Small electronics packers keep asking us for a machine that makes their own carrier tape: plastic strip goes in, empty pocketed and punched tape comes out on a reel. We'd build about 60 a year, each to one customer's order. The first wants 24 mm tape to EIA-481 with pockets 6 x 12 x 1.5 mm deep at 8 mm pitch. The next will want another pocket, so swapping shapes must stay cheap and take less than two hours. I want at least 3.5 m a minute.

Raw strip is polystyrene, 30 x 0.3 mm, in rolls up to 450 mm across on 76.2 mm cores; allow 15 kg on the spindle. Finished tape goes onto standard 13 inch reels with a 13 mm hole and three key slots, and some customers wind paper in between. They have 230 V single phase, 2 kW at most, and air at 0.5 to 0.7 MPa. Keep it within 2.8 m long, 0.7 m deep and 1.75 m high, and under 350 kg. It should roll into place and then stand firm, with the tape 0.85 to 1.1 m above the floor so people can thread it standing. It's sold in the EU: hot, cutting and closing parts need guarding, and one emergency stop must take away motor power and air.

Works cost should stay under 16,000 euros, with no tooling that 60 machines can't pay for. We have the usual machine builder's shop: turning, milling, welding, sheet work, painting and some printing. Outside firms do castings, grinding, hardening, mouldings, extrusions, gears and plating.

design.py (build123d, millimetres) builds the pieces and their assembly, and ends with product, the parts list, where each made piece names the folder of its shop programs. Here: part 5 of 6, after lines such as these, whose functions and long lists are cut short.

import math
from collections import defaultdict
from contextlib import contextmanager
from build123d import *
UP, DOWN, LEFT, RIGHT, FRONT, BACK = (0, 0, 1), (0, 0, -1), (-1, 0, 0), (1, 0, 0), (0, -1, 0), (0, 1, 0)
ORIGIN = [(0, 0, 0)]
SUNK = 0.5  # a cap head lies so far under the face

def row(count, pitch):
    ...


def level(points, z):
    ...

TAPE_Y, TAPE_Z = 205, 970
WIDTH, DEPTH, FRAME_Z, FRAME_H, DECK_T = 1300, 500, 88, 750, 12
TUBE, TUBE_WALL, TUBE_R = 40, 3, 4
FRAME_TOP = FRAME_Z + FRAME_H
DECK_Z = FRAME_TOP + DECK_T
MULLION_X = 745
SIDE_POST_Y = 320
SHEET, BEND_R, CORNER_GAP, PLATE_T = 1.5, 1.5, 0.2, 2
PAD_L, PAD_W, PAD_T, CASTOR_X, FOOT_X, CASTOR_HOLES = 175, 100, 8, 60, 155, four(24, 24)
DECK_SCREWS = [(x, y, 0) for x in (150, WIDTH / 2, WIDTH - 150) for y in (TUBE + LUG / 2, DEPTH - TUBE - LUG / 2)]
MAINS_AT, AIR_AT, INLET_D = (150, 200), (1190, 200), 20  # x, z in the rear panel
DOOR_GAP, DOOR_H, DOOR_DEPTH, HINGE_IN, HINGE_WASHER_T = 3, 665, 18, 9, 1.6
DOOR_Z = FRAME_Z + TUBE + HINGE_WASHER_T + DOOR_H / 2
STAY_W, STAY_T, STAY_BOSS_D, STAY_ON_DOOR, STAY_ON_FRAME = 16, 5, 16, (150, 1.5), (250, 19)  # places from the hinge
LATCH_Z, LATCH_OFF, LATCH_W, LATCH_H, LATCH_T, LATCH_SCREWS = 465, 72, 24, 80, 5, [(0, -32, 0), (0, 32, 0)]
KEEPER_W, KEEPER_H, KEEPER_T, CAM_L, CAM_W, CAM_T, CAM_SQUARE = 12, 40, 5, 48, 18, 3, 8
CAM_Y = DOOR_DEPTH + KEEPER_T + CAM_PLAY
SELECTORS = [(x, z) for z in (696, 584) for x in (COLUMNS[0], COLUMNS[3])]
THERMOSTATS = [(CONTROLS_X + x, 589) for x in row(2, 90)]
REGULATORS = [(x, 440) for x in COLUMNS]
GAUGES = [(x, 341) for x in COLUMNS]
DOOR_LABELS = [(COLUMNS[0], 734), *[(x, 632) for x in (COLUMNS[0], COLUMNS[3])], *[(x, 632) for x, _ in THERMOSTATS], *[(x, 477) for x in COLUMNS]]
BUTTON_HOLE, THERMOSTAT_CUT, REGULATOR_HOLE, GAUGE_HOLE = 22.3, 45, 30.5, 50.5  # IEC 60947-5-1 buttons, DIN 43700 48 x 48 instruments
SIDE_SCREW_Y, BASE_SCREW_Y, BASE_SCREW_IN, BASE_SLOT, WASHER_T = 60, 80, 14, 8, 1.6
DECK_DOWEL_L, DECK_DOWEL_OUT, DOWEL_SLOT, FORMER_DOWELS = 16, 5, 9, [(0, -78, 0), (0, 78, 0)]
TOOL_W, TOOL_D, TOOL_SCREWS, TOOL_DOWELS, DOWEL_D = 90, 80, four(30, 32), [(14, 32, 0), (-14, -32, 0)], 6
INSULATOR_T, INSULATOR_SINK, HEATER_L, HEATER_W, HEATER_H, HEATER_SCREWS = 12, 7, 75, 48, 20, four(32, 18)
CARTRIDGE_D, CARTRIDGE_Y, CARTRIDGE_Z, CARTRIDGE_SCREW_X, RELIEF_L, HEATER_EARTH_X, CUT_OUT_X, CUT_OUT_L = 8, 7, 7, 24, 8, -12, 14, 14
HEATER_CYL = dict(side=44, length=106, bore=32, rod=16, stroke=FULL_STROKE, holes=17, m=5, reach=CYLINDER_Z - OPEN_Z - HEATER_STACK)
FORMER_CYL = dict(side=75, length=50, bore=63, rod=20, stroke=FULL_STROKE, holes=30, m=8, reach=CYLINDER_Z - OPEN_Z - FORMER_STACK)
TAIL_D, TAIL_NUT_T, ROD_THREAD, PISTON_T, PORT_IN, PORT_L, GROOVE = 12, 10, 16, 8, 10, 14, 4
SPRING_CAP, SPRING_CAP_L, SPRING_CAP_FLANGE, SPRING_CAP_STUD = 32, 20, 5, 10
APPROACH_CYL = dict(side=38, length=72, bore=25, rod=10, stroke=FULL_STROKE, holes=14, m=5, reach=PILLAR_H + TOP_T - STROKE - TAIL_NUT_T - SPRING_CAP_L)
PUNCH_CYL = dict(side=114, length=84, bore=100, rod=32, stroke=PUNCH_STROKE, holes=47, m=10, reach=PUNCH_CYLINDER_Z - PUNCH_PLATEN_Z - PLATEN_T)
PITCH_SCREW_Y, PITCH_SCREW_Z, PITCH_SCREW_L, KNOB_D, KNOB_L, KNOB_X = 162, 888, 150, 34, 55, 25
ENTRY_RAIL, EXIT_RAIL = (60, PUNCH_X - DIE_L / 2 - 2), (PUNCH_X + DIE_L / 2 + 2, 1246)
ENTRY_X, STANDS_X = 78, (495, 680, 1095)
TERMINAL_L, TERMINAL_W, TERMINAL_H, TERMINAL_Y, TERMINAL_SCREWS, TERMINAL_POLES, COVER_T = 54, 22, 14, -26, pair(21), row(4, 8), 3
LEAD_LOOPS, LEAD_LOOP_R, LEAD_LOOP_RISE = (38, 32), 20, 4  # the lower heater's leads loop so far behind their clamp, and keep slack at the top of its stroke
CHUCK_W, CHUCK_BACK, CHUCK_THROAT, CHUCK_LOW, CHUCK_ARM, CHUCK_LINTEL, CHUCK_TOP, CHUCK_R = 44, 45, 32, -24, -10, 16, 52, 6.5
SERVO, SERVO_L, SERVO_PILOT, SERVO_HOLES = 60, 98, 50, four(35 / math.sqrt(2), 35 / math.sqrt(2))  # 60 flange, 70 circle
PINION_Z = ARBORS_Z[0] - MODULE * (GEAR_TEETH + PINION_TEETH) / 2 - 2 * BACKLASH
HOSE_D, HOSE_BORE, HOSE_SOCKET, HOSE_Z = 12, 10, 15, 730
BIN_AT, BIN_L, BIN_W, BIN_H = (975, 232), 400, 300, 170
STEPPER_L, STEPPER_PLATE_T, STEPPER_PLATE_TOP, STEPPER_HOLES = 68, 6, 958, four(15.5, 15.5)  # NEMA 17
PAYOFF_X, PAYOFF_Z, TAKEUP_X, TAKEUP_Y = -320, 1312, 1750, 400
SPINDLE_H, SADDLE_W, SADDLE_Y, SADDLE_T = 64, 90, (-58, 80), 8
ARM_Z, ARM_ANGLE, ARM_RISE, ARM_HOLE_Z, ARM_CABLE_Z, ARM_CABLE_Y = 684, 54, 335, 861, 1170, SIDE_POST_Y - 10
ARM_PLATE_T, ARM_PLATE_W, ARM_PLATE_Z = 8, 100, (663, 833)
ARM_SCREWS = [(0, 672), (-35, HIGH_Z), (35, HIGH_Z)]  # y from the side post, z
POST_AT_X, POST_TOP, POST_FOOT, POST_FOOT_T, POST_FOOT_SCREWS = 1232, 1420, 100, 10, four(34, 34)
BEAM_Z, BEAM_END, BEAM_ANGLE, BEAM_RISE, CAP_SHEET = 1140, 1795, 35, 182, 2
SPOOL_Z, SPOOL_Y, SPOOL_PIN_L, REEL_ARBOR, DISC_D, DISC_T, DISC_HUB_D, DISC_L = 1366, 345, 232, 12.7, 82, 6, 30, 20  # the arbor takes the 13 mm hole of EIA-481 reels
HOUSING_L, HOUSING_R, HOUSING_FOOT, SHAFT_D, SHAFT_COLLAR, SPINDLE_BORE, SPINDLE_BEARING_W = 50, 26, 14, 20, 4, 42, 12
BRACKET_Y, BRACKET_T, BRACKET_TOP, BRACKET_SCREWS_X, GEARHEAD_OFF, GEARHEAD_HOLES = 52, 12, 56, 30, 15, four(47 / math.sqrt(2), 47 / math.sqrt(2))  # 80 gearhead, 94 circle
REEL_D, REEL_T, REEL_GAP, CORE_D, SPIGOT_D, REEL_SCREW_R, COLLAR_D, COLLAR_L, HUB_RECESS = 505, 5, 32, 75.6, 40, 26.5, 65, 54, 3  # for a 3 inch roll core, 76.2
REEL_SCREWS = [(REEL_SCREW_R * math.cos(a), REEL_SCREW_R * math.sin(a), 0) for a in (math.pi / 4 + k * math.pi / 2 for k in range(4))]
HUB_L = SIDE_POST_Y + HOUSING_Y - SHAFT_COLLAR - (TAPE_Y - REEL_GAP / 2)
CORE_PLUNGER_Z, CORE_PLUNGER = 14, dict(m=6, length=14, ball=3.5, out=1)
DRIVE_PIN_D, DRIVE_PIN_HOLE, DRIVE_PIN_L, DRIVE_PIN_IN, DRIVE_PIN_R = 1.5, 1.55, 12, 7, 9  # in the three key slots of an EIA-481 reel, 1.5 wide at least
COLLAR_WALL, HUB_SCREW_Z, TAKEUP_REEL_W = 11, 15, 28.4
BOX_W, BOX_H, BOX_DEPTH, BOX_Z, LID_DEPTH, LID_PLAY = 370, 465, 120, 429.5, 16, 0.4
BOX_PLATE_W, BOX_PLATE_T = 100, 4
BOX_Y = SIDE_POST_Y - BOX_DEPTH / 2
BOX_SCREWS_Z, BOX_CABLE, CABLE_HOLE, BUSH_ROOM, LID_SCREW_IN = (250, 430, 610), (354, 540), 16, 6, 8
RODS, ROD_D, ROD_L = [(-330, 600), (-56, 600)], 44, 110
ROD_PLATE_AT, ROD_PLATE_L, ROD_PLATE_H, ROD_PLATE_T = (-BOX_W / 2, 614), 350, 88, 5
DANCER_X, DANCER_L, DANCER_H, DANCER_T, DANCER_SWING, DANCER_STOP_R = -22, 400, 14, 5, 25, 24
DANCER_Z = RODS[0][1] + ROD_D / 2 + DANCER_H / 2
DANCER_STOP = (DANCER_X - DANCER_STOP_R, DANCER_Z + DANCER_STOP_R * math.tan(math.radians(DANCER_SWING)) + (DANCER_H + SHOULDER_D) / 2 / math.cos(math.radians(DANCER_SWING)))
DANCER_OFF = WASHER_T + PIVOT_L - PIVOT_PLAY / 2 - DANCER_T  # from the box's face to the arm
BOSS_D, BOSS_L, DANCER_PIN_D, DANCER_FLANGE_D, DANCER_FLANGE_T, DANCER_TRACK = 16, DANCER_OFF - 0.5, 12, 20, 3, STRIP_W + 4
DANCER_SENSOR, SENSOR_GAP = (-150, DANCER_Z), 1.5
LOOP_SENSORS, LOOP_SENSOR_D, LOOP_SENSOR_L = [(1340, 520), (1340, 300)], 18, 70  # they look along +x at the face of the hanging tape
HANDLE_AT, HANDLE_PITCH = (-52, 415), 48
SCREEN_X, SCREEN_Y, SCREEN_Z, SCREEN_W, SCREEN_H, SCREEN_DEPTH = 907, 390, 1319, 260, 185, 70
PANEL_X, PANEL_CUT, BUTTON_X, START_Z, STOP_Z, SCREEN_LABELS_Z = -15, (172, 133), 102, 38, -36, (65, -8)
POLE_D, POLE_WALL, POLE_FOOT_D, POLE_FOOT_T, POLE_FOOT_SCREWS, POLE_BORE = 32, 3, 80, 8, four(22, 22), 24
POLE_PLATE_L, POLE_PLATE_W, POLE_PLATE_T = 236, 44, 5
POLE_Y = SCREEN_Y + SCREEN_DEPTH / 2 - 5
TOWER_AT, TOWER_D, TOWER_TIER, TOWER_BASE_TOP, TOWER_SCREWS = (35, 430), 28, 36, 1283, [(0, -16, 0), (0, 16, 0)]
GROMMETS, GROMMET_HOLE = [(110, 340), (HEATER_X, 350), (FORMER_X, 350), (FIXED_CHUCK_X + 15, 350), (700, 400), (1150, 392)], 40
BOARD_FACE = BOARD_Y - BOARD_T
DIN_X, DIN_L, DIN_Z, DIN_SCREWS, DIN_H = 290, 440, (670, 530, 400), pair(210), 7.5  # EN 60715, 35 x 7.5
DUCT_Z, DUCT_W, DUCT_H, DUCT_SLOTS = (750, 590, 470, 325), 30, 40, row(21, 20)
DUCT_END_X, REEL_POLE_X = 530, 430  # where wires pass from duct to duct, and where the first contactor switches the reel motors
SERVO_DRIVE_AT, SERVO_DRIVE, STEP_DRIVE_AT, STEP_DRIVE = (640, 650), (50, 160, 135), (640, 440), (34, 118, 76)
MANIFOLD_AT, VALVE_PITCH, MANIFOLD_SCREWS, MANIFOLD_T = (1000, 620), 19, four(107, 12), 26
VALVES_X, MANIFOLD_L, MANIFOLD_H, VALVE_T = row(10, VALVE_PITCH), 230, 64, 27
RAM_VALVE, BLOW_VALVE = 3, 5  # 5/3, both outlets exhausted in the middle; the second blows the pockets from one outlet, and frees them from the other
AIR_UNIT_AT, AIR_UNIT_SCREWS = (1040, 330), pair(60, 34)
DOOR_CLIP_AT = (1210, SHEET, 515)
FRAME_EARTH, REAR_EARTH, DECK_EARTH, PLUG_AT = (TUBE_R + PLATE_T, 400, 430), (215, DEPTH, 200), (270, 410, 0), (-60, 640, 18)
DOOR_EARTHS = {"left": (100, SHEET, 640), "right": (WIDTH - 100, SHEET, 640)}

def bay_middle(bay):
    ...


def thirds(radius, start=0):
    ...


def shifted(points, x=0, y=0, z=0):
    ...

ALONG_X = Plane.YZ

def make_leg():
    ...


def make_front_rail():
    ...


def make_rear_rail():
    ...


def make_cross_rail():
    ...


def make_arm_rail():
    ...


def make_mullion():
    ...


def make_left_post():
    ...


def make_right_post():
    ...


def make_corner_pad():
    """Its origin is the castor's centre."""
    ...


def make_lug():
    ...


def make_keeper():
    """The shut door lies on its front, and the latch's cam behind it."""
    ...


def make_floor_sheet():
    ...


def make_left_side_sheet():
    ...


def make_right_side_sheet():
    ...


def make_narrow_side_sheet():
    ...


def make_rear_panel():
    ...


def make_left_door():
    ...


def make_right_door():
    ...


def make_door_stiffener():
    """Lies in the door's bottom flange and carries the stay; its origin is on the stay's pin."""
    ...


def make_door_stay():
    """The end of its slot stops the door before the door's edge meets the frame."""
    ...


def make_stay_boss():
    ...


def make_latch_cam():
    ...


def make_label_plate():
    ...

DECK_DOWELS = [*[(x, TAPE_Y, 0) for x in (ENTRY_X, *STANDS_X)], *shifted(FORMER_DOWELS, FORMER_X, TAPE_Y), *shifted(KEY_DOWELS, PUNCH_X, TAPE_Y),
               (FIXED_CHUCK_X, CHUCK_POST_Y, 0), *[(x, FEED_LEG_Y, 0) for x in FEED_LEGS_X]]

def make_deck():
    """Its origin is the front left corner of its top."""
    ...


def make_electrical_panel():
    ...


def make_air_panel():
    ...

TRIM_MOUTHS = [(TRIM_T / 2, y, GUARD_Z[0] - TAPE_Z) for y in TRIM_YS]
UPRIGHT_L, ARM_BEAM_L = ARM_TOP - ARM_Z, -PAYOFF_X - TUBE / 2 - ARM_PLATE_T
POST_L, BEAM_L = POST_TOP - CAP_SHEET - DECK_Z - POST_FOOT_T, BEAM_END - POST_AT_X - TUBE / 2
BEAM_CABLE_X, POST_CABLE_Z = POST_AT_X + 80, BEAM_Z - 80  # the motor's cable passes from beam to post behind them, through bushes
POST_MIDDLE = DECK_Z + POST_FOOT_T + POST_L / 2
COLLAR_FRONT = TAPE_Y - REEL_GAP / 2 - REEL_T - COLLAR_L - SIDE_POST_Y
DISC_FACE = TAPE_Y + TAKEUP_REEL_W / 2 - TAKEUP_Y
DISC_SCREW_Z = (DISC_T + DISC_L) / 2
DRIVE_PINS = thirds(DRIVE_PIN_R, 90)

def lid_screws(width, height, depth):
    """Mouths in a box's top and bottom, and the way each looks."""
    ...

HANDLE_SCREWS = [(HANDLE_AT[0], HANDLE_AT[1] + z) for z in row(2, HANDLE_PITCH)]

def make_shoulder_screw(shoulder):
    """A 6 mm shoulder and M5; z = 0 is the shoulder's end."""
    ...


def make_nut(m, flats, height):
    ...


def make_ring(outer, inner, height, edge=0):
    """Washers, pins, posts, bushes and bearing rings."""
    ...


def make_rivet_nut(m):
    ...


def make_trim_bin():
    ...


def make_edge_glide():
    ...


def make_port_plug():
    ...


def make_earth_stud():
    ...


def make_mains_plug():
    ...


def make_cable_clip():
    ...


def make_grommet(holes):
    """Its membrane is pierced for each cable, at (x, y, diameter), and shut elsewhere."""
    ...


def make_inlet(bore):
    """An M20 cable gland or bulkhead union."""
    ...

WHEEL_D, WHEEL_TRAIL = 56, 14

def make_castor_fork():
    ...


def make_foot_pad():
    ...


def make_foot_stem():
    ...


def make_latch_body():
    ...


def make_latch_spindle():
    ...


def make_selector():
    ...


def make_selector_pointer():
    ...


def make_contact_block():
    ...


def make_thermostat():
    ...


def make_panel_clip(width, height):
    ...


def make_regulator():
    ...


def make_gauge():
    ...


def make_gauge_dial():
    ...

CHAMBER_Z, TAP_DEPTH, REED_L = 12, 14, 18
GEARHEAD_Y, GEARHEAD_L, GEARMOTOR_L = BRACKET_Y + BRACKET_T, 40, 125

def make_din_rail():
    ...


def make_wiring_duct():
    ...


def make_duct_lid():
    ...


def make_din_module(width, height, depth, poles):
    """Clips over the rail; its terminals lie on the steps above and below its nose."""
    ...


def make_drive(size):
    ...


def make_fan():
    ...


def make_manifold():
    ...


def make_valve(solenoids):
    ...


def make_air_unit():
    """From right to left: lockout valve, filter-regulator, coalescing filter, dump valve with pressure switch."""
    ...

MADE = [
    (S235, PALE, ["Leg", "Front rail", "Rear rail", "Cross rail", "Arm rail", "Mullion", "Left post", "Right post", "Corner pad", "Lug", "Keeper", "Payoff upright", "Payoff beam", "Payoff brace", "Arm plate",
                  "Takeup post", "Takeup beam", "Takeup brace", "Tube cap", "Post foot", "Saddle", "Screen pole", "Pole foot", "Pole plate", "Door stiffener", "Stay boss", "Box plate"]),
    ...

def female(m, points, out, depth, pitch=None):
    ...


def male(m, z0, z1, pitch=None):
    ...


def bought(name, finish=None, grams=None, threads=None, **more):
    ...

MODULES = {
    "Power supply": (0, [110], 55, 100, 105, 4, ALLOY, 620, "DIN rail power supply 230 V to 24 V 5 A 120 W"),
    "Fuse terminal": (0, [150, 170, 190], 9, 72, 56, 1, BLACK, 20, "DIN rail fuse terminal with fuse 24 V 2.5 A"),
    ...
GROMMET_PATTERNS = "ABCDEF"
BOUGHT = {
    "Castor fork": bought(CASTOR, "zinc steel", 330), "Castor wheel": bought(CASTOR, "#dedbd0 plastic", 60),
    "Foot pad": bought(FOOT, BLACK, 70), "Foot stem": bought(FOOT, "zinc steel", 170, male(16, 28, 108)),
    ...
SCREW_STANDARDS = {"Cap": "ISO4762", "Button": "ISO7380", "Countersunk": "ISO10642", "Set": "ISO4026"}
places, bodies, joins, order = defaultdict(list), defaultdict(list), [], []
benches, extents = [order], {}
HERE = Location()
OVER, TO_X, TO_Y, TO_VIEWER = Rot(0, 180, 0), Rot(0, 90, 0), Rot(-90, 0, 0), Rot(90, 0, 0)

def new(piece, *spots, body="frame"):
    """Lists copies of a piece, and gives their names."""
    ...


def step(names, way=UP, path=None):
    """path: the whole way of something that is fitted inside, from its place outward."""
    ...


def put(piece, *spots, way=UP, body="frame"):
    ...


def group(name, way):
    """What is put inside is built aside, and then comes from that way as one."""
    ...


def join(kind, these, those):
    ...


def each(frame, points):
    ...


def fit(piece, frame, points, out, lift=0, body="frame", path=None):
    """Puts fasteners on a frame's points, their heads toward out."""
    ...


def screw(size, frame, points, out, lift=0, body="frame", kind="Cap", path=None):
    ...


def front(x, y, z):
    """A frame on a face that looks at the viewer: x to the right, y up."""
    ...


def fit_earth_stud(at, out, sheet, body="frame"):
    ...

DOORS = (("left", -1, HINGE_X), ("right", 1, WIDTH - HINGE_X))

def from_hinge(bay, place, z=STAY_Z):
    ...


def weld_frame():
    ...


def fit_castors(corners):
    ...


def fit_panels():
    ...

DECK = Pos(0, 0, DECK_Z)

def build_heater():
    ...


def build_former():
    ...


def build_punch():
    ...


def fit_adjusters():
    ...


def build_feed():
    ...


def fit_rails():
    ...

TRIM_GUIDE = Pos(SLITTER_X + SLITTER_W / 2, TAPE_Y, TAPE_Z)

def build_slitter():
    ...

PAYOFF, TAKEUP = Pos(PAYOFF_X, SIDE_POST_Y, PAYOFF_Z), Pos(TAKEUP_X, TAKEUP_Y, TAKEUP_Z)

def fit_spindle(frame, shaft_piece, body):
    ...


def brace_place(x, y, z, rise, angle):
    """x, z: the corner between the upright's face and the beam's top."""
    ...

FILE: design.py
def build_payoff():
    with group("pay-off arm", LEFT):
        upright = put("Payoff upright", Pos(PAYOFF_X, SIDE_POST_Y, ARM_Z + UPRIGHT_L / 2))
        beam = put("Payoff beam", Pos(-ARM_PLATE_T - ARM_BEAM_L / 2, SIDE_POST_Y, ARM_Z + TUBE / 2) * TO_X, way=RIGHT)
        join("weld", beam, upright)
        join("weld", put("Payoff brace", brace_place(PAYOFF_X + TUBE / 2, SIDE_POST_Y, ARM_Z + TUBE, ARM_RISE, ARM_ANGLE), way=FRONT), upright + beam)
        join("weld", put("Arm plate", Pos(0, SIDE_POST_Y, sum(ARM_PLATE_Z) / 2) * ALONG_X.location, way=RIGHT), beam)
        join("weld", put("Saddle", PAYOFF * Pos(0, 0, -SPINDLE_H)), upright)
    bolts = [(0, SIDE_POST_Y + y, z) for y, z in ARM_SCREWS]
    fit("Toothed washer M6", HERE, bolts, LEFT, ARM_PLATE_T)
    screw("M6x20", HERE, bolts, LEFT, ARM_PLATE_T + 0.7)
    join("press", fit("Cable bush", HERE, [(PAYOFF_X, SIDE_POST_Y + TUBE / 2, ARM_CABLE_Z)], BACK), upright)
    fit_spindle(PAYOFF, "Payoff shaft", "pay-off")
    hub, collar = Pos(PAYOFF_X, TAPE_Y - REEL_GAP / 2, PAYOFF_Z) * TO_Y, PAYOFF * Pos(0, COLLAR_FRONT, 0) * TO_Y
    for name, frame, face in (("Reel hub", hub, REEL_GAP), ("Reel collar", collar, COLLAR_L)):
        with group(name.lower(), FRONT):
            put(name, frame, body="pay-off")
            if frame is hub:
                for mouth, out in zip(level(thirds(CORE_D / 2), CORE_PLUNGER_Z), thirds(1)):
                    fit("Core plunger", hub, [mouth], out, -0.2, "pay-off")
            put("Reel flange", frame * Pos(0, 0, face), way=BACK, body="pay-off")
            fit("Wave washer", frame, REEL_SCREWS, UP, face + REEL_T, "pay-off")
            screw("M4x12", frame, REEL_SCREWS, UP, face + REEL_T + 0.5, "pay-off", "Button")
    screw("M6x10", hub, [(SHAFT_D / 2 - 1, 0, HUB_L - HUB_SCREW_Z)], RIGHT, 10, "pay-off", "Set")
    screw("M6x20", collar, ORIGIN, DOWN, -6 - SUNK, "pay-off")


def build_takeup():
    foot = Pos(POST_AT_X, TAKEUP_Y, DECK_Z)
    with group("take-up arm", UP):
        post = put("Takeup post", Pos(POST_AT_X, TAKEUP_Y, POST_MIDDLE))
        plate = put("Post foot", foot, way=DOWN)
        join("weld", plate + put("Tube cap", Pos(POST_AT_X, TAKEUP_Y, POST_TOP - CAP_SHEET)), post)
        beam = put("Takeup beam", Pos(BEAM_END - BEAM_L / 2, TAKEUP_Y, BEAM_Z) * TO_X, way=RIGHT)
        join("weld", beam, post)
        join("weld", put("Takeup brace", brace_place(POST_AT_X + TUBE / 2, TAKEUP_Y, BEAM_Z + TUBE / 2, BEAM_RISE, BEAM_ANGLE), way=FRONT), post + beam)
        join("weld", put("Tube cap", Pos(BEAM_END, TAKEUP_Y, BEAM_Z) * TO_X, way=RIGHT) + put("Saddle", TAKEUP * Pos(0, 0, -SPINDLE_H)), beam)
        join("press", fit("Pole bush", foot, ORIGIN, DOWN), plate)
    fit("Toothed washer M8", foot, POST_FOOT_SCREWS, UP, POST_FOOT_T)
    screw("M8x20", foot, POST_FOOT_SCREWS, UP, POST_FOOT_T + 0.8)
    join("press", fit("Cable bush", HERE, [(x, TAKEUP_Y + TUBE / 2, BEAM_Z) for x in (TAKEUP_X, BEAM_CABLE_X)], BACK), beam)
    join("press", fit("Cable bush", HERE, [(POST_AT_X, TAKEUP_Y + TUBE / 2, POST_CABLE_Z)], BACK), post)
    fit_spindle(TAKEUP, "Takeup shaft", "take-up")
    disc = TAKEUP * Pos(0, DISC_FACE, 0) * TO_Y
    with group("driving disc", FRONT):
        join("glue", put("Reel disc", disc, body="take-up"), put("Drive pin", *each(disc, level(DRIVE_PINS, DRIVE_PIN_IN - DRIVE_PIN_L)), way=FRONT, body="take-up"))
    screw("M5x8", disc, [(REEL_ARBOR / 2 - 1, 0, DISC_SCREW_Z)], RIGHT, 8, "take-up", "Set")
    put("Tape reel", disc * Pos(0, 0, -TAKEUP_REEL_W), way=FRONT, body="take-up")
    fit("Reel nut", disc, ORIGIN, DOWN, TAKEUP_REEL_W, "take-up")
    pin, stop = front(POST_AT_X, TAKEUP_Y + TUBE / 2 - TUBE_WALL, SPOOL_Z), front(POST_AT_X, SPOOL_Y + DISC_T, SPOOL_Z) * Rot(0, 0, -115)
    put("Spool pin", pin, way=FRONT)
    screw("M6x16", pin, ORIGIN, DOWN, TUBE_WALL)
    put("Reel disc", stop, way=FRONT)
    fit("Thumb screw", stop, [((REEL_ARBOR - 0.04) / 2, 0, DISC_SCREW_Z)], RIGHT, 25)


BOX_FACE = front(0, BOX_Y, 0)
DANCER_Y = BOX_Y - DANCER_OFF


def close_box(lid, frame, width, height, depth):
    put(lid, frame * Pos(0, 0, -depth) * OVER, way=BACK)
    for mouths, out in lid_screws(width, height, depth):
        fit("Tapping screw", frame, mouths, out)


def fit_barrel_sensors(piece, nut, points, reach):
    fit(piece, BOX_FACE, shifted(points), UP, reach)
    fit(nut, BOX_FACE, shifted(points), UP)
    fit(nut, BOX_FACE, shifted(points), DOWN, SHEET)


def weld_box(piece, frame, side):
    """side: the x of its side on the cabinet."""
    inward = math.copysign(SHEET + BOX_PLATE_T / 2, frame.position.X - side)
    shell = put(piece, frame)
    join("weld", step(new("Box plate", Pos(side + inward, BOX_Y, BOX_Z) * ALONG_X.location), BACK), shell)
    return shell


def fit_boxes():
    left, right = BOX_FACE * Pos(-BOX_W / 2, BOX_Z), BOX_FACE * Pos(WIDTH + BOX_W / 2, BOX_Z)
    pivot, stop, arm = [(DANCER_X, DANCER_Z, 0)], shifted([DANCER_STOP]), front(DANCER_X, DANCER_Y, DANCER_Z)
    with group("left box", LEFT):
        shell = weld_box("Left box", left, 0)
        step(new("Rod plate", BOX_FACE * Pos(*ROD_PLATE_AT, -SHEET)), path=[(0, 2 * BOX_DEPTH, 0)])
        fit("Guide rod", BOX_FACE, shifted(RODS), UP)
        screw("M8x25", BOX_FACE, shifted(RODS), DOWN, SHEET + ROD_PLATE_T)
        fit("Dancer boss", BOX_FACE, stop, UP)
        screw("M5x16", BOX_FACE, stop, DOWN, SHEET + ROD_PLATE_T)
        put("Pull handle", BOX_FACE * Pos(*HANDLE_AT), way=FRONT)
        screw("M4x10", BOX_FACE, shifted(HANDLE_SCREWS), DOWN, SHEET, kind="Button")
        fit_barrel_sensors("Dancer sensor", "Sensor nut", [DANCER_SENSOR], DANCER_OFF - SENSOR_GAP)
        fit("Washer", BOX_FACE, pivot, UP)
        with group("dancer", FRONT):
            join("press", put("Dancer hub", arm, body="dancer"), put("Dancer arm", arm, way=FRONT, body="dancer"))
            fit("Dancer pin", arm, [(-DANCER_L, 0, DANCER_T)], UP, body="dancer")
            screw("M5x12", arm, [(-DANCER_L, 0, 0)], DOWN, body="dancer")
        fit("Pivot screw", BOX_FACE, pivot, UP, WASHER_T)
        fit("Hinge screw", BOX_FACE, stop, UP, BOSS_L)
        join("press", fit("Cable bush", HERE, [(PAYOFF_X, ARM_CABLE_Y, BOX_Z + BOX_H / 2)], UP), shell)
    with group("right box", RIGHT):
        weld_box("Right box", right, WIDTH)
        fit_barrel_sensors("Loop sensor", "Loop sensor nut", LOOP_SENSORS, BOX_Y - TAPE_Y)
    for box, frame, x, out in (("Left box-1", left, 0, LEFT), ("Right box-1", right, WIDTH, RIGHT)):
        spots = [(x, SIDE_POST_Y, z) for z in BOX_SCREWS_Z]
        fit("Toothed washer M6", HERE, spots, out, SHEET + BOX_PLATE_T)
        screw("M6x20", HERE, spots, out, SHEET + BOX_PLATE_T + 0.7)
        join("press", fit("Cable bush", HERE, [(x, *BOX_CABLE)], out, SHEET), [box])
        close_box("Box lid", frame, BOX_W, BOX_H, BOX_DEPTH)


SCREEN = front(SCREEN_X, SCREEN_Y, SCREEN_Z)


def fit_screen_and_tower():
    foot, panel = Pos(SCREEN_X, POLE_Y, DECK_Z), SCREEN * Pos(PANEL_X, 0)
    with group("screen stand", UP):
        pole = put("Screen pole", foot * Pos(0, 0, POLE_FOOT_T))
        housing = put("Screen housing", SCREEN)
        plate = put("Pole foot", foot, way=DOWN)
        join("weld", plate + housing, pole)
        floor = Pos(SCREEN_X, POLE_Y, SCREEN_Z - SCREEN_H / 2 + SHEET)
        stiffener = put("Pole plate", floor, way=BACK)
        join("weld", stiffener, housing)
        join("press", fit("Pole bush", foot, ORIGIN, DOWN), plate)
    screw("M6x16", foot, POLE_FOOT_SCREWS, UP, POLE_FOOT_T)
    join("press", fit("Pole bush", floor, ORIGIN, UP, POLE_PLATE_T), stiffener)
    touch = step(new("Touch panel", panel) + new("Touch keypad", panel) + new("Touch display", panel), FRONT)
    join("clamp", put("Screen clip", panel, way=BACK), touch[:1])
    for name, z in (("Start button", START_Z), ("Stop button", STOP_Z)):
        put(name, SCREEN * Pos(BUTTON_X, z), way=FRONT)
        put("Contact block", SCREEN * Pos(BUTTON_X, z), way=BACK)
    join("glue", put("Label plate", *[SCREEN * Pos(BUTTON_X, z) for z in SCREEN_LABELS_Z], way=FRONT), housing)
    close_box("Screen lid", SCREEN, SCREEN_W, SCREEN_H, SCREEN_DEPTH)
    tower = Pos(*TOWER_AT, DECK_Z)
    lamps = [name for k, colour in enumerate(("Green", "Amber", "Red")) for name in new(f"{colour} lamp", Pos(*TOWER_AT, TOWER_BASE_TOP + k * TOWER_TIER))]
    step(new("Tower base", tower) + lamps, UP)
    screw("M4x12", tower, TOWER_SCREWS, UP, 4, kind="Button")


DOOR_FACE = front(0, 0, 0)


def fit_controls(door_copy):
    body, on_door = "right door", lambda points: each(DOOR_FACE, shifted(points))
    for spot, turn in zip(on_door(SELECTORS), (-50, -140, -50, -140)):
        step(new("Selector", spot * Rot(0, 0, turn), body=body) + new("Selector pointer", spot * Rot(0, 0, turn), body=body), FRONT)
    join("glue", put("Cable clip", front(*DOOR_CLIP_AT) * OVER, way=BACK, body=body), door_copy)
    put("Contact block", *on_door(SELECTORS), way=BACK, body=body)
    join("clamp", put("Temperature controller", *on_door(THERMOSTATS), way=FRONT, body=body), put("Controller clip", *on_door(THERMOSTATS), way=BACK, body=body))
    put("Regulator", *on_door(REGULATORS), way=BACK, body=body)
    join("press", fit("Port plug", on_door(REGULATORS)[0], [(-8, 20 + PORT_L, -36)], BACK, body=body), ["Regulator-1"])
    put("Regulator nut", *on_door(REGULATORS), way=FRONT, body=body)
    for spot in on_door(GAUGES):
        step(new("Gauge", spot, body=body) + new("Gauge dial", spot, body=body), FRONT)
    fit("Gauge nut", DOOR_FACE, shifted(GAUGES), DOWN, SHEET, body)
    join("glue", put("Label plate", *on_door(DOOR_LABELS), way=FRONT, body=body), door_copy)


def hang_doors():
    for bay, side, hinge_x in DOORS:
        body, cam_body = f"{bay} door", f"{bay} latch"
        latch, hinge = DOOR_FACE * Pos(MULLION_X + side * LATCH_OFF, LATCH_Z), Pos(hinge_x, HINGE_IN, 0)
        pin, post = from_hinge(bay, STAY_ON_DOOR), from_hinge(bay, STAY_ON_FRAME)
        fit("Hinge washer", hinge, ORIGIN, UP, FRAME_Z + TUBE)
        with group(body, FRONT):
            leaf = put(body.capitalize(), DOOR_FACE * Pos(bay_middle(bay), DOOR_Z), body=body)
            join("weld", put("Door stiffener", Pos(*pin) * Rot(0, 0, 90 + 90 * side), way=BACK, body=body), leaf)
            fit_earth_stud(DOOR_EARTHS[bay], BACK, leaf[0], body)
            step(new("Latch body", latch, body=body) + new("Latch spindle", latch, body=cam_body), FRONT)
            screw("M4x6", latch, LATCH_SCREWS, DOWN, SHEET, body, "Button")
            if bay == "right":
                fit_controls(leaf)
        out_of_top = [(-side * 20, 200, 0), (0, 0, FRAME_H)]
        fit("Hinge screw", hinge, ORIGIN, UP, FRAME_Z + TUBE, path=[(0, 0, 25), (0, 30, 0), *out_of_top])
        fit("Hinge screw", hinge, ORIGIN, DOWN, TUBE - FRAME_TOP, path=[(0, 0, -25), (0, 30, 0), *out_of_top])
        from_inside = [(0, 150, 0), (0, 0, FRAME_H)]
        step(new("Latch cam", latch * Pos(0, 0, -CAM_Y) * Rot(0, 0, 90 + 90 * side), body=cam_body), path=from_inside)
        fit("Washer", latch, ORIGIN, DOWN, CAM_Y + CAM_T, cam_body, from_inside)
        screw("M5x10", latch, ORIGIN, DOWN, CAM_Y + CAM_T + WASHER_T, cam_body, "Button", from_inside)
        lifted = [(0, 0, 25), *from_inside]
        step(new("Door stay", Plane(pin, x_dir=Vector(*post) - Vector(*pin), z_dir=UP).location, body=f"{bay} stay"), path=lifted)
        fit("Hinge screw", HERE, [pin], UP, body=body, path=lifted)
        fit("Hinge screw", HERE, [post], UP, path=lifted)


def fit_deck():
    """The tape line is built and aligned on trestles, and craned onto the cabinet."""
    with group("tape line", UP):
        deck = put("Deck", DECK)
        join("press", put("Deck dowel", *each(DECK, level(DECK_DOWELS, DECK_DOWEL_OUT - DECK_DOWEL_L))), deck)
        for letter, at in zip(GROMMET_PATTERNS, GROMMETS):
            join("press", put(f"Grommet {letter}", DECK * Pos(*at)), deck)
        join("glue", put("Edge glide", DECK * Pos(0, TAPE_Y, 0), way=LEFT), deck)
        fit("Toothed washer M6", DECK, [DECK_EARTH], DOWN, DECK_T)
        screw("M6x10", DECK, [DECK_EARTH], DOWN, DECK_T + 0.7)
        build_heater()
        build_former()
        build_punch()
        fit_adjusters()
        build_feed()
        fit_rails()
        build_slitter()
    screw("M8x20", DECK, DECK_SCREWS, UP, kind="Countersunk")


def lay_out():
    fit_castors(weld_frame())
    fit_panels()
    hang_doors()
    join("rests", step(new("Trim bin", Pos(*BIN_AT, FRAME_Z + TUBE - TUBE_R)), path=[(0, 0, FRAME_H)]), ["Floor sheet-1"])
    fit_deck()
    build_payoff()
    build_takeup()
    fit_boxes()
    fit_screen_and_tower()


def copies(piece, shape):
    extents[piece] = shape.bounding_box(optimal=False)
    return [place * shape for place in places[piece]]


def with_travels(steps):
    """Each piece or group comes from a little over its own length away."""
    members = {}
    for entry in steps:
        if "group" in entry:
            members["@" + entry["group"]] = with_travels(entry["steps"])
        elif "from" in entry:
            names = members.get(entry["put"][0], entry["put"])
            members.update({name: [name] for name in entry["put"] if name not in members})
            entry["travel"] = round(length_along(names, Vector(*entry["from"]), entry["put"][0][0] == "@")) + 5
    return [name for names in members.values() for name in names]


def length_along(names, way, together):
    spans = []
    for piece, number in (name.rsplit("-", 1) for name in names):
        box, place = extents[piece], places[piece][int(number) - 1]
        heights = [(place * Pos(x, y, z)).position.dot(way) for x in (box.min.X, box.max.X) for y in (box.min.Y, box.max.Y) for z in (box.min.Z, box.max.Z)]
        spans.append((min(heights), max(heights)))
    return max(b for _, b in spans) - min(a for a, _ in spans) if together else max(b - a for a, b in spans)


def piece_list():
    pieces = {name: {"folder": name.lower().replace(" ", "_"), "material": material, "finish": finish} for material, finish, names in MADE for name in names}
    pieces["Corner pad"]["threads"] = female(6, CASTOR_HOLES, DOWN, PAD_T) + female(16, [(FOOT_X - CASTOR_X, 0, 0)], DOWN, PAD_T)
    pieces["Pitch knob"]["threads"] = female(10, [(0, 0, KNOB_L)], UP, 20)
    pieces["Spring cap"]["threads"] = male(6, 0, -SPRING_CAP_STUD) + female(6, [(0, 0, SPRING_CAP_L)], UP, 12)
    pieces.update(BOUGHT)
    pieces["Tapping screw"] = bought("TAPPING 4.2x9.5")
    for name in places.keys() - pieces.keys():
        kind, _, size = name.split()
        pieces[name] = bought(f"{SCREW_STANDARDS[kind]} {size}")
    return dict(sorted(pieces.items()))


# ---------------------------------------------------------------- cables and tubes

BLUE, RED, GREY, DARK, EARTH = "#1f6fb5 plastic", "#c8283c rubber", "#77797c plastic", "black rubber", "#8fb52a plastic"
TERMINAL_FACE = BOARD_FACE - DIN_H - MODULES["Terminal row"][4]
RISER_Y, WIRE_Z, TUBE_Y, TUBE_Z = 322, 812, 350, 745  # where wires and tubes rise and cross inside the cabinet
DOOR, DOOR_LOOP_X = "right door", WIDTH - 85


def course(corners, d, body="frame"):
    """Points and headings along straight legs whose corners are rounded."""
    points = [Vector(*c) for c in corners]
    legs = [b - a for a, b in zip(points, points[1:])]
    stations = [(points[0], legs[0])]
    for k, (corner, before, after) in enumerate(zip(points[1:], legs, legs[1:])):
        room = min(before.length / (1.1 if k == 0 else 2.05), after.length / (1.1 if k == len(legs) - 2 else 2.05))
        reach = min(room, max(5.2 * d * math.tan(math.radians(before.get_angle(after)) / 2), 4 * d))
        stations += [(corner - before.normalized() * reach, before), (corner + after.normalized() * reach, after)]
    stations.append((points[-1], legs[-1]))
    return [[body, [round(v, 1) for v in at], [round(v, 3) for v in heading.normalized()]] for at, heading in stations]


def cable(d, finish, corners, body="frame"):
    return {"d": d, "finish": finish, "through": course(corners, d, body)}


def looped(d, finish, body, moving, fixed):
    """A cable that hangs free between its course on a moving body and its course on the frame."""
    return {"d": d, "finish": finish, "through": course(moving, d, body) + course(fixed, d)}


def on(piece, number, *point):
    return tuple((places[piece][number - 1] * Pos(*point)).position)


def slot(grommet, number, z):
    """One of eight places round a grommet's bore; the ninth is its middle."""
    radius, angle = 11 * (number < 8), math.radians(45 * number)
    return (GROMMETS[grommet][0] + radius * math.cos(angle), GROMMETS[grommet][1] + radius * math.sin(angle), z)


def moved(point, x=0, y=0, z=0):
    return shifted([point], x, y, z)[0]


def at_height(point, z):
    return (point[0], point[1], z)


def terminal(pole):
    """The x of one of the 58 terminals."""
    _, rows, width, _, _, poles, *_ = MODULES["Terminal row"]
    return rows[pole // poles] + row(poles, width / poles)[pole % poles]


def to_terminal(pole, z):
    x = terminal(pole)
    return [(x, RISER_Y, z), (x, RISER_Y, DIN_Z[1]), (x, TERMINAL_FACE, DIN_Z[1])]


def down_to_terminal(above, pole, lower=0):
    return [above, at_height(above, WIRE_Z - lower), *to_terminal(pole, WIRE_Z - lower)]


def to_valve(number, port):
    """From the height at which this valve's tubes cross the cabinet."""
    x, y, z = MANIFOLD_AT[0] + VALVES_X[number], TUBE_Y - 8 * port, MANIFOLD_AT[1] + 10 - 20 * port
    return [(x, y, TUBE_Z + 7 * number), (x, y, z), (x, BOARD_FACE - MANIFOLD_T - VALVE_T - PORT_L + 5, z)]


def down_to_valve(above, number, port):
    return [above, at_height(above, TUBE_Z + 7 * number), *to_valve(number, port)]


def port(title, number, c, which, reach=0, out=BACK):
    """The mouth of a cylinder's fitting, or a point so far beyond it."""
    away = c["side"] / 2 + PORT_L - 5 + reach
    return on(f"{title} cylinder", number, out[0] * away, out[1] * away, (PORT_IN + 8, c["length"] - PORT_IN)[which])


def air_tubes():
    tubes = []
    for k in (0, 1):
        for title, c, valve in (("Heater", HEATER_CYL, 0), ("Former", FORMER_CYL, 2)):
            tubes.append(cable(6, BLUE, [port(title, 1, c, k), port(title, 1, c, k, 45), (520, TUBE_Y - 50 - 8 * k, TUBE_Z + 7 * valve), *to_valve(valve, k)]))
        for title, number, c, grommet, places_in_it, valve in (("Heater", 2, HEATER_CYL, 1, (8, 2), 1), ("Former", 2, FORMER_CYL, 2, (6, 8), 3), ("Approach", 1, APPROACH_CYL, 2, (1, 3), 4)):
            mouth = port(title, number, c, k)
            tubes.append(cable(6, BLUE, [mouth, *down_to_valve(slot(grommet, places_in_it[k], mouth[2]), valve, k)]))
        mouth = port("Punch", 1, PUNCH_CYL, k, out=RIGHT)
        above = slot(4, 3 - k, mouth[2])
        tubes.append(cable(6, BLUE, [mouth, (above[0], TAPE_Y, mouth[2]), *down_to_valve(above, 7, k)]))
        nipple = lambda number, lift=0: on("Chuck cylinder", number, 20 * k - 10, 0, CHUCK_TOP + 10 + lift)
        tubes.append(cable(6, BLUE, [nipple(3), nipple(3, 30), *down_to_valve(slot(3, 4 - 4 * k, nipple(3, 30)[2]), 6, k)]))
        for number in (1, 2):
            place = 2 + 2 * number + k
            moving = [nipple(number), nipple(number, 28), moved(nipple(number, 28), -16, 30)]
            tubes.append(looped(6, BLUE, "slide", moving, [slot(4, place, 900), *down_to_valve(slot(4, place, 880), 7 + number, k)[1:]]))
    for number, body, place, outlet in ((2, "forming ram", 0, 0), (1, "mould", 7, 1)):
        fitting = on("Air fitting", number, 0, 0, PORT_L - 5)
        tubes.append(looped(6, BLUE, body, [fitting, moved(fitting, y=20)], [slot(2, place, 870), *down_to_valve(slot(2, place, 860), BLOW_VALVE, outlet)[1:]]))
    return tubes


def air_supply():
    """Inlet, air unit, the door's four regulators with their gauges, and the manifold's four zones: heaters, forming tools, forming air, punch and chucks."""
    unit_x, unit_y, unit_z = AIR_UNIT_AT[0], BOARD_FACE - 28, AIR_UNIT_AT[1]
    nipple = lambda number, x, up, reach=0: on("Regulator", number, 8 * x, up * (15 + PORT_L + reach), -36)
    tubes = [cable(10, BLUE, [(AIR_AT[0], DEPTH + 20, AIR_AT[1]), (AIR_AT[0], unit_y - 30, AIR_AT[1]), (AIR_AT[0] + 25, unit_y, unit_z), (unit_x + 108, unit_y, unit_z)]),
             looped(10, BLUE, DOOR, [nipple(4, 1, 1), nipple(4, 1, 1, 50), moved(nipple(4, 1, 1, 50), 75, 8), moved(nipple(4, 1, 1, -60), 75, 8)],
                    [(DOOR_LOOP_X + 20, 250, 390), (DOOR_LOOP_X + 20, 250, 450), (unit_x - 160, 300, 450), (unit_x - 160, unit_y, unit_z), (unit_x - 108, unit_y, unit_z)])]
    for k in range(1, 5):
        stem = on("Gauge", k, 0, 0, -42)
        tubes.append(cable(4, BLUE, [nipple(k, -1, -1), nipple(k, -1, -1, 27), moved(nipple(k, -1, -1, 27), 8, 50), moved(stem, y=44), stem], DOOR))
        if k < 4:
            tubes.append(cable(10, BLUE, [nipple(k, 1, 1), nipple(k, 1, 1, 42), nipple(k + 1, -1, 1, 42), nipple(k + 1, -1, 1)], DOOR))
        out, x = nipple(k, 1, -1, 38), DOOR_LOOP_X - 32 + 8 * k
        zone = on("Manifold", 1, MANIFOLD_L / 2 + PORT_L - 5, row(4, 15)[k - 1], MANIFOLD_T / 2)
        moving = [nipple(k, 1, -1), out, (out[0], 132 - 8 * k, out[2]), (x + 12, 132 - 8 * k, out[2]), (x + 12, 132 - 8 * k, 330)]
        tubes.append(looped(6, BLUE, DOOR, moving, [(x, 340, 330), (x, 340, zone[2]), (x, zone[1], zone[2]), zone]))
    return tubes

def trim_hoses():
    """The knives push each trim through a smooth hose into the bin behind the right door."""
    hoses = []
    for mouth in each(TRIM_GUIDE, TRIM_MOUTHS):
        x, y, z = mouth.position
        outside, inside = x + 3.5 * HOSE_D, BIN_AT[0] + BIN_L / 4
        hoses.append(cable(HOSE_D, "white plastic", [(x, y, z + HOSE_SOCKET), (x, y, FRAME_TOP), (outside, y, FRAME_TOP - 4 * HOSE_D), (outside, y, HOSE_Z), (inside, y, HOSE_Z), (inside, y, FRAME_Z + BIN_H + 6 * HOSE_D)]))
    return hoses


def heater_leads():
    """Sleeved leads through their clamps to the ceramic terminal, its supply, the thermocouples, the cut-outs and the blocks' earth wires."""
    block_at = lambda x, y, z: on("Ceramic terminal", 1, x, y, z)
    leads = []
    entry = lambda pole, side, reach=0: block_at(TERMINAL_POLES[pole], side * (TERMINAL_W / 2 - 2 + reach), TERMINAL_H / 2)
    for k, x in enumerate(row(2, 10)):
        low, high = (on("Cartridge heater", number, 0, 0, -RELIEF_L) for number in (2 - k, 3 + k))
        held = on("Cable clip", 2, x, 0, 7)
        crown = moved(held, 0, LEAD_LOOPS[k], LEAD_LOOP_RISE)
        leads.append(looped(3, RED, "lower heater", [low, moved(low, -6)], [moved(crown, LEAD_LOOP_R, 0, LEAD_LOOP_RISE), crown, held, entry(k, 1)]))
        clamp, turn_x, down = on("Cable clip", 3, x, 0, 7), ENTRY_RAIL[0] - 15 + x, entry(2 + k, -1, 22)
        leads.append(looped(3, RED, "upper heater", [high, moved(high, -16)],
                            [(ENTRY_X, high[1], TAPE_Z + 16), (turn_x, high[1], TAPE_Z + 16), (turn_x, *clamp[1:]), (down[0], *clamp[1:]), at_height(down, TAPE_Z - 20), down, entry(2 + k, -1)]))
    supply = block_at(TERMINAL_POLES[-1], TERMINAL_W / 2, TERMINAL_H / 2)
    leads.append(cable(7, DARK, [supply, moved(supply, 16, 45), *down_to_terminal(slot(0, 8, supply[2]), 14, 25)]))
    for k, body in enumerate(("lower heater", "upper heater")):
        tip, place = on("Thermocouple", k + 1, 0, 0, 12), 5 + 2 * k
        leads.append(looped(3, "#b5b8ba plastic", body, [tip, moved(tip, y=36)], [slot(1, place, 870), *down_to_terminal(slot(1, place, 860), 24 + k)[1:]]))
        tip, place = on("Thermal cutout", k + 1, 0, 0, CUT_OUT_L), (1, 6)[k]
        leads.append(looped(3, DARK, body, [tip, moved(tip, y=34)], [slot(1, place, 870), *down_to_terminal(slot(1, place, 860), 17 + k)[1:]]))
        lug, place = on("Heater block", k + 1, HEATER_EARTH_X, HEATER_W / 2 + 2.5, CARTRIDGE_Z), (3, 0)[k]
        leads.append(looped(2.5, EARTH, body, [lug, moved(lug, y=46)], [slot(1, place, 870), *down_to_terminal(slot(1, place, 860), 11 + k)[1:]]))
    return leads


def sensor_leads():
    leads = []
    for title, first, grommet, places_in_it, poles in (("Heater", 1, None, None, (28, 27)), ("Heater", 3, 0, (1, 0), (9, 8)), ("Former", 1, None, None, (30, 29)), ("Former", 3, 2, (4, 5), (33, 32)), ("Punch", 1, 3, (2, 1), (37, 38))):
        for k, pole in enumerate(poles):
            start, out = (on(f"{title} switch", first + k, -GROOVE / 2 - reach, 0, REED_L / 2 - 2) for reach in (0, 24 - 4 * k))
            onward = down_to_terminal(slot(grommet, places_in_it[k], out[2]), pole) if places_in_it else [(out[0], TAPE_Y + 70, out[2]), *to_terminal(pole, WIRE_Z - 25)]
            leads.append(cable(3, DARK, [start, out, *onward]))
    for number, grommet, place, pole in ((1, 4, 0, 45), (2, 4, 1, 47), (3, 3, 8, 36)):
        start, above = (on("Chuck switch", number, 0, 0, REED_L / 2 + lift) for lift in (0, 56))
        if grommet == 3:
            leads.append(cable(3, DARK, [start, above, *down_to_terminal(slot(grommet, place, above[2]), pole)]))
        else:
            leads.append(looped(3, DARK, "slide", [start, above, moved(above, -16, 30)], [slot(grommet, place, 900), *down_to_terminal(slot(grommet, place, 880), pole)[1:]]))
    for k, place in enumerate((4, 5, 6)):
        start, z = on("Slide sensor", k + 1, 0, 10, 3), 890 + 5 * k
        leads.append(cable(3, DARK, [start, moved(start, y=30), moved(at_height(start, z), y=30), *down_to_terminal(slot(5, place, z), 41 + k, 4 * k)]))
    side_y, side_z = BOX_CABLE
    from_side = lambda pole, z: [(terminal(pole), side_y, z), (terminal(pole), TERMINAL_FACE, z)]
    start = on("Dancer sensor", 1, 0, 0, -45)
    leads.append(cable(4, DARK, [start, (start[0], side_y, start[2]), (start[0], side_y, side_z - 3), *from_side(2, side_z - 3)]))
    for k, z in enumerate((side_z + 2.5, side_z - 2.5)):
        start = on("Loop sensor", k + 1, 0, 0, -LOOP_SENSOR_L)
        leads.append(cable(4, DARK, [start, (start[0], side_y - 50, start[2]), (WIDTH + 120, side_y - 50, start[2]), (WIDTH + 120, side_y, z), *from_side(56 + k, z)]))
    start = on("Gearmotor", 1, 0, GEARHEAD_Y + 90, GEARHEAD_OFF - 39)
    upright = (PAYOFF_X, ARM_CABLE_Y, ARM_CABLE_Z)
    leads.append(cable(6, DARK, [start, at_height(start, ARM_CABLE_Z), upright, at_height(upright, side_z + 2.5), (-120, side_y, side_z + 2.5), *from_side(0, side_z + 2.5)]))
    return leads


def drive_cables():
    servo = lambda x, y: on("Servo drive", 1, x, y, SERVO_DRIVE[2] + 10)
    stepper = lambda x, y: on("Stepper drive", 1, x, y, STEP_DRIVE[2] + 10)
    into = lambda socket, y, z: [(socket[0], y, z), (socket[0], y, socket[2]), socket]
    leads = []
    for d, finish, start, place, socket, y in ((7, "#d9731f plastic", on("Servo stator", 1, 8, SERVO / 2 + 6, 45), 3, servo(-12.5, -44), 262), (6, DARK, on("Servo stator", 1, 8, SERVO / 2 + 4, SERVO_L - 17), 1, servo(12.5, 0), 274)):
        above = slot(5, place, start[2] - 70)
        leads.append(cable(d, finish, [start, (start[0], above[1], start[2]), above, at_height(above, WIRE_Z - 40), *into(socket, y, WIRE_Z - 40)]))
    start, above = on("Stepper stator", 1, -21, 0, 10 - STEPPER_L), slot(5, 7, PINION_Z)
    leads.append(cable(6, DARK, [start, (above[0], start[1], start[2]), above, at_height(above, WIRE_Z - 60), *into(stepper(8.5, -33), 250, WIRE_Z - 60)]))
    for d, socket, pole, y in ((6, servo(-12.5, 44), 52, 240), (5, servo(12.5, 44), 50, 228), (5, stepper(-8.5, 33), 54, 300)):
        leads.append(cable(d, GREY, [socket, (socket[0], y, socket[2]), (terminal(pole), y, DIN_Z[1] - 6), (terminal(pole), TERMINAL_FACE, DIN_Z[1] - 6)]))
    start, post = on("Gearmotor", 2, 0, GEARHEAD_Y + 90, GEARHEAD_OFF - 39), (POST_AT_X, TAKEUP_Y - 7, POST_CABLE_Z)
    inside, behind = TAKEUP_Y - 10, TAKEUP_Y + 60
    leads.append(cable(6, DARK, [start, at_height(start, BEAM_Z), (TAKEUP_X, inside, BEAM_Z), (BEAM_CABLE_X, inside, BEAM_Z), (BEAM_CABLE_X, behind, BEAM_Z), (POST_AT_X, behind, POST_CABLE_Z), *down_to_terminal(post, 48, 20)]))
    return leads


def control_cables():
    leads = [cable(7, GREY, down_to_terminal((SCREEN_X - 3, POLE_Y - 4, SCREEN_Z - PANEL_CUT[1] / 2), 46, 12))]
    for x, z, pole in ((-3, START_Z, 39), (3, STOP_Z, 40)):
        leads.append(cable(3, DARK, [(SCREEN_X + BUTTON_X - 15, POLE_Y + 8.5, SCREEN_Z + z), *down_to_terminal((SCREEN_X + x, POLE_Y + 8.5, SCREEN_Z + z), pole)]))
    start = on("Tower base", 1, 8, 0, 18)
    leads.append(cable(4, DARK, [start, moved(start, 40), *down_to_terminal(slot(0, 2, start[2] + 10), 5)]))
    start = on("Fan", 1, 0, 0, 24)
    x = terminal(35)
    leads.append(cable(3, DARK, [start, (start[0], RISER_Y, start[2]), (x, RISER_Y, start[2]), *to_terminal(35, 0)[1:]]))
    for d, start, z, pole in ((7, on("Manifold", 1, 10 - MANIFOLD_L / 2, MANIFOLD_H / 2, MANIFOLD_T / 2), 760, 44), (5, on("Air unit", 1, -82, 55, 37), 512, 55)):
        corners = [start, at_height(start, z), (MULLION_X, RISER_Y + 50 * (z > DIN_Z[1]), z)]
        leads.append(cable(d, GREY, corners + (to_terminal(pole, z) if z > DIN_Z[1] else [(terminal(pole), RISER_Y, DIN_Z[1] - 10), (terminal(pole), TERMINAL_FACE, DIN_Z[1] - 10)])))
    return leads


def door_cables():
    """A loom to each controller; the selectors are wired from there."""
    back = lambda number, x, y, reach=0: on("Temperature controller", number, x, y, -78 - reach)
    leads = []
    for k in (1, 2):
        start, (x, clip_y, clip_z), y, z = back(k, 0, -12), on("Cable clip", 1, 10 * k - 15, 0, 7), 140 - 10 * k, 555 + 10 * k
        moving = [start, (start[0], y, start[2]), (x, y, start[2]), (x, clip_y, start[2]), (x, clip_y, clip_z - 15)]
        leads.append(looped(6, GREY, DOOR, moving, [(x, 280, z - 50), (x, 280, z), (terminal(18 + 2 * k), 280, z), (terminal(18 + 2 * k), 360, DIN_Z[1]), (terminal(18 + 2 * k), TERMINAL_FACE, DIN_Z[1])]))
        for number, y in ((k, 14), (k + 2, 2)):
            contact, wired = on("Contact block", number, 0, 0, -48), back(k, 28 * k - 42, y)
            leads.append(cable(3, DARK, [contact, (contact[0], 100, contact[2]), (wired[0], 100, wired[2]), wired], DOOR))
    return leads


def earth_wires():
    """Doors, frame, rear panel and deck have one each; the side boxes and the reel arms are bonded by toothed washers."""
    leads, low = [], DIN_Z[1] - 10
    for (bay, side, hinge_x), pole in zip(DOORS, (1, 7)):
        stud, x = moved(DOOR_EARTHS[bay], 5 * side, 2.5), terminal(pole)
        leads.append(looped(3, EARTH, f"{bay} door", [stud, moved(stud, 20 * side), moved(stud, 20 * side, 40), moved(stud, 20 * side, 40, -40)],
                            [(hinge_x, 190, 600), (hinge_x, 190, 690), (x, 300, 690), (x, 300, DIN_Z[1]), (x, TERMINAL_FACE, DIN_Z[1])]))
    stud = moved(FRAME_EARTH, 2.5, 0, -5)
    leads.append(cable(3, EARTH, [stud, moved(stud, z=-25), moved(stud, 60, -25, -25), (terminal(3), 370, low), (terminal(3), TERMINAL_FACE, low)]))
    stud, x = moved(REAR_EARTH, -5, -2.5), terminal(10)
    leads.append(cable(3, EARTH, [stud, moved(stud, -20), (x, DEPTH - 22, stud[2]), (x, 370, stud[2]), (x, 370, low), (x, TERMINAL_FACE, low)]))
    lug = moved(DECK_EARTH, 0, -5, FRAME_TOP - 3)
    leads.append(cable(3, EARTH, [lug, moved(lug, y=-30), *to_terminal(26, WIRE_Z - 12)]))
    return leads


def panel_wires():
    """Wires leave a module upward or downward, and pass the slots of the ducts."""
    def edge(name, x, side, depth):
        rail_number, _, _, height, *_ = MODULES[name]
        return (x, BOARD_FACE - depth, DIN_Z[rail_number] + side * height / 2)

    def hop(first, second, duct):
        return cable(2.5, DARK, [first, at_height(first, DUCT_Z[duct]), at_height(second, DUCT_Z[duct]), second])

    def round_the_end(first, second, x, duct=0):
        low, high = at_height(first, DUCT_Z[3]), at_height(second, DUCT_Z[duct])
        return cable(2.5, DARK, [first, low, (x, *low[1:]), (x, *high[1:]), high, second])

    wires = [cable(2.5, DARK, [edge(name, x, side, 14), edge("Terminal row", x, -side, 14)]) for name, side, xs in (
        ("Main breaker", 1, [110]), ("Branch breaker", 1, MODULES["Branch breaker"][1]), ("Motor relay", 1, MODULES["Motor relay"][1]), ("Heater relay", 1, [390, 410, 450]),
        ("PLC", -1, [250, 270, 310, 330]), ("Stop relay", -1, [390]), ("Contactor", -1, [410, 450])) for x in xs]
    wires += [round_the_end(edge("Branch breaker", x, -1, depth), edge(name, to, 1, depth), end) for x, name, to, depth, end in (
        (170, "Power supply", 110, 20, 52), (190, "Contactor", 410, 20, DUCT_END_X), (210, "Contactor", 450, 25, DUCT_END_X), (230, "Contactor", REEL_POLE_X, 30, DUCT_END_X))]
    relays = MODULES["Motor relay"][1]
    wires.append(round_the_end(edge("Motor relay", relays[-1], -1, 34), edge("Contactor", REEL_POLE_X, -1, 34), DUCT_END_X, 1))
    wires.append(hop(*[edge("Motor relay", x, -1, 14) for x in relays], 3))
    for k, (x, name, to) in enumerate(zip(MODULES["Fuse terminal"][1], ("PLC", "Stop relay", "Contactor"), (250, 390, 470))):
        wires += [hop(edge("Power supply", 130, -1, 20 + 5 * k), edge("Fuse terminal", x, -1, 20 + 5 * k), 1), hop(edge("Fuse terminal", x, 1, 28 + 3 * k), edge(name, to, 1, 28 + 3 * k), 0)]
    gland, breaker = (MAINS_AT[0], DEPTH + 80, MAINS_AT[1]), edge("Main breaker", 130, -1, 32)
    wires.append(cable(9, DARK, [PLUG_AT, moved(PLUG_AT, 100), (MAINS_AT[0], PLUG_AT[1] - 20, 40), gland, (MAINS_AT[0], breaker[1] - 15, MAINS_AT[1]), at_height(breaker, DUCT_Z[3] - 40), breaker]))
    return wires


def cable_list():
    return air_tubes() + air_supply() + trim_hoses() + heater_leads() + sensor_leads() + drive_cables() + control_cables() + door_cables() + earth_wires() + panel_wires()


def pierced(grommet, cables):
    """Where cables go down through a grommet, and their diameters."""
    x, y = GROMMETS[grommet]
    legs = [(a[1], b[1], c["d"]) for c in cables for a, b in zip(c["through"], c["through"][1:])]
    return [(a[0] - x, a[1] - y, d) for a, b, d in legs if a[2] > DECK_Z >= b[2] and math.hypot(a[0] - x, a[1] - y) < GROMMET_HOLE / 2]


if __name__ == "__main__":
    lay_out()
    cables = cable_list()
    assembly = Compound(children=[
        *copies("Leg", make_leg()),  # Leg
        *copies("Cross rail", make_cross_rail()),  # Cross rail
        *copies("Arm rail", make_arm_rail()),  # Arm rail
        *copies("Left post", make_left_post()),  # Left post
        *copies("Front rail", make_front_rail()),  # Front rail
        *copies("Rear rail", make_rear_rail()),  # Rear rail
        *copies("Right post", make_right_post()),  # Right post
        *copies("Mullion", make_mullion()),  # Mullion
        *copies("Corner pad", make_corner_pad()),  # Corner pad
        *copies("Floor sheet", make_floor_sheet()),  # Floor sheet
        *copies("Left side sheet", make_left_side_sheet()),  # Left side sheet
        *copies("Right side sheet", make_right_side_sheet()),  # Right side sheet
        *copies("Narrow side sheet", make_narrow_side_sheet()),  # Narrow side sheet
        *copies("Lug", make_lug()),  # Lug
        *copies("Keeper", make_keeper()),  # Keeper
        *copies("Stay boss", make_stay_boss()),  # Stay boss
        *copies("Earth stud", make_earth_stud()),  # Earth stud
        *copies("Toothed washer M5", make_ring(10, 5.3, 0.6)),  # Toothed washer M5
        *copies("Earth nut", make_nut(5, 8, 4.7)),  # Earth nut
        *copies("Rivet nut M5", make_rivet_nut(5)),  # Rivet nut M5
        *copies("Rivet nut M6", make_rivet_nut(6)),  # Rivet nut M6
        *copies("Castor fork", make_castor_fork()),  # Castor fork
        *copies("Castor wheel", make_ring(WHEEL_D, 8.1, 22, 3)),  # Castor wheel
        *copies("Foot pad", make_foot_pad()),  # Foot pad
        *copies("Foot stem", make_foot_stem()),  # Foot stem
        *copies("Foot nut", make_nut(16, 24, 14.8)),  # Foot nut
        *copies("Electrical panel", make_electrical_panel()),  # Electrical panel
        *copies("DIN rail", make_din_rail()),  # DIN rail
        *copies("Wiring duct", make_wiring_duct()),  # Wiring duct
        *copies("Duct lid", make_duct_lid()),  # Duct lid
        *copies("Power supply", make_din_module(*MODULES["Power supply"][2:6])),  # Power supply
        *copies("Fuse terminal", make_din_module(*MODULES["Fuse terminal"][2:6])),  # Fuse terminal
        *copies("PLC", make_din_module(*MODULES["PLC"][2:6])),  # PLC
        *copies("Stop relay", make_din_module(*MODULES["Stop relay"][2:6])),  # Stop relay
        *copies("Contactor", make_din_module(*MODULES["Contactor"][2:6])),  # Contactor
        *copies("Motor relay", make_din_module(*MODULES["Motor relay"][2:6])),  # Motor relay
        *copies("Terminal row", make_din_module(*MODULES["Terminal row"][2:6])),  # Terminal row
        *copies("Main breaker", make_din_module(*MODULES["Main breaker"][2:6])),  # Main breaker
        *copies("Branch breaker", make_din_module(*MODULES["Branch breaker"][2:6])),  # Branch breaker
        *copies("Heater relay", make_din_module(*MODULES["Heater relay"][2:6])),  # Heater relay
        *copies("Servo drive", make_drive(SERVO_DRIVE)),  # Servo drive
        *copies("Stepper drive", make_drive(STEP_DRIVE)),  # Stepper drive
        *copies("Air panel", make_air_panel()),  # Air panel
        *copies("Manifold", make_manifold()),  # Manifold
        *copies("Valve", make_valve(1)),  # Valve
        *copies("Centre valve", make_valve(2)),  # Centre valve
        *copies("Air unit", make_air_unit()),  # Air unit
        *copies("Rear panel", make_rear_panel()),  # Rear panel
        *copies("Fan", make_fan()),  # Fan
        *copies("Mains gland", make_inlet(10)),  # Mains gland
        *copies("Inlet nut", make_nut(INLET_D, 24, 5)),  # Inlet nut
        *copies("Air inlet", make_inlet(10.5)),  # Air inlet
        *copies("Mains plug", make_mains_plug()),  # Mains plug
        *copies("Hinge washer", make_ring(12, 6.4, HINGE_WASHER_T)),  # Hinge washer
        *copies("Left door", make_left_door()),  # Left door
        *copies("Door stiffener", make_door_stiffener()),  # Door stiffener
        *copies("Latch body", make_latch_body()),  # Latch body
        *copies("Latch spindle", make_latch_spindle()),  # Latch spindle
        *copies("Hinge screw", make_shoulder_screw(6)),  # Hinge screw
        *copies("Latch cam", make_latch_cam()),  # Latch cam
        *copies("Washer", make_ring(12, 6.4, WASHER_T)),  # Washer
        *copies("Door stay", make_door_stay()),  # Door stay
        *copies("Right door", make_right_door()),  # Right door
        *copies("Selector", make_selector()),  # Selector
        *copies("Selector pointer", make_selector_pointer()),  # Selector pointer
        *copies("Cable clip", make_cable_clip()),  # Cable clip
        *copies("Contact block", make_contact_block()),  # Contact block
        *copies("Temperature controller", make_thermostat()),  # Temperature controller
        *copies("Controller clip", make_panel_clip(THERMOSTAT_CUT, THERMOSTAT_CUT)),  # Controller clip
        *copies("Regulator", make_regulator()),  # Regulator
        *copies("Port plug", make_port_plug()),  # Port plug
        *copies("Regulator nut", make_ring(39, 30, 11, 1)),  # Regulator nut
        *copies("Gauge", make_gauge()),  # Gauge
        *copies("Gauge dial", make_gauge_dial()),  # Gauge dial
        *copies("Gauge nut", make_ring(58, 50, 8, 1)),  # Gauge nut
        *copies("Label plate", make_label_plate()),  # Label plate
        *copies("Trim bin", make_trim_bin()),  # Trim bin
        *copies("Deck", make_deck()),  # Deck
        *copies("Deck dowel", make_ring(DOWEL_D, 0, DECK_DOWEL_L, 0.6)),  # Deck dowel
        *copies("Grommet A", make_grommet(pierced(0, cables))),  # Grommet A
        *copies("Grommet B", make_grommet(pierced(1, cables))),  # Grommet B
        *copies("Grommet C", make_grommet(pierced(2, cables))),  # Grommet C
        *copies("Grommet D", make_grommet(pierced(3, cables))),  # Grommet D
        *copies("Grommet E", make_grommet(pierced(4, cables))),  # Grommet E
        *copies("Grommet F", make_grommet(pierced(5, cables))),  # Grommet F
        *copies("Edge glide", make_edge_glide()),  # Edge glide
        *copies("Toothed washer M6", make_ring(11, 6.4, 0.7)),  # Toothed washer M6
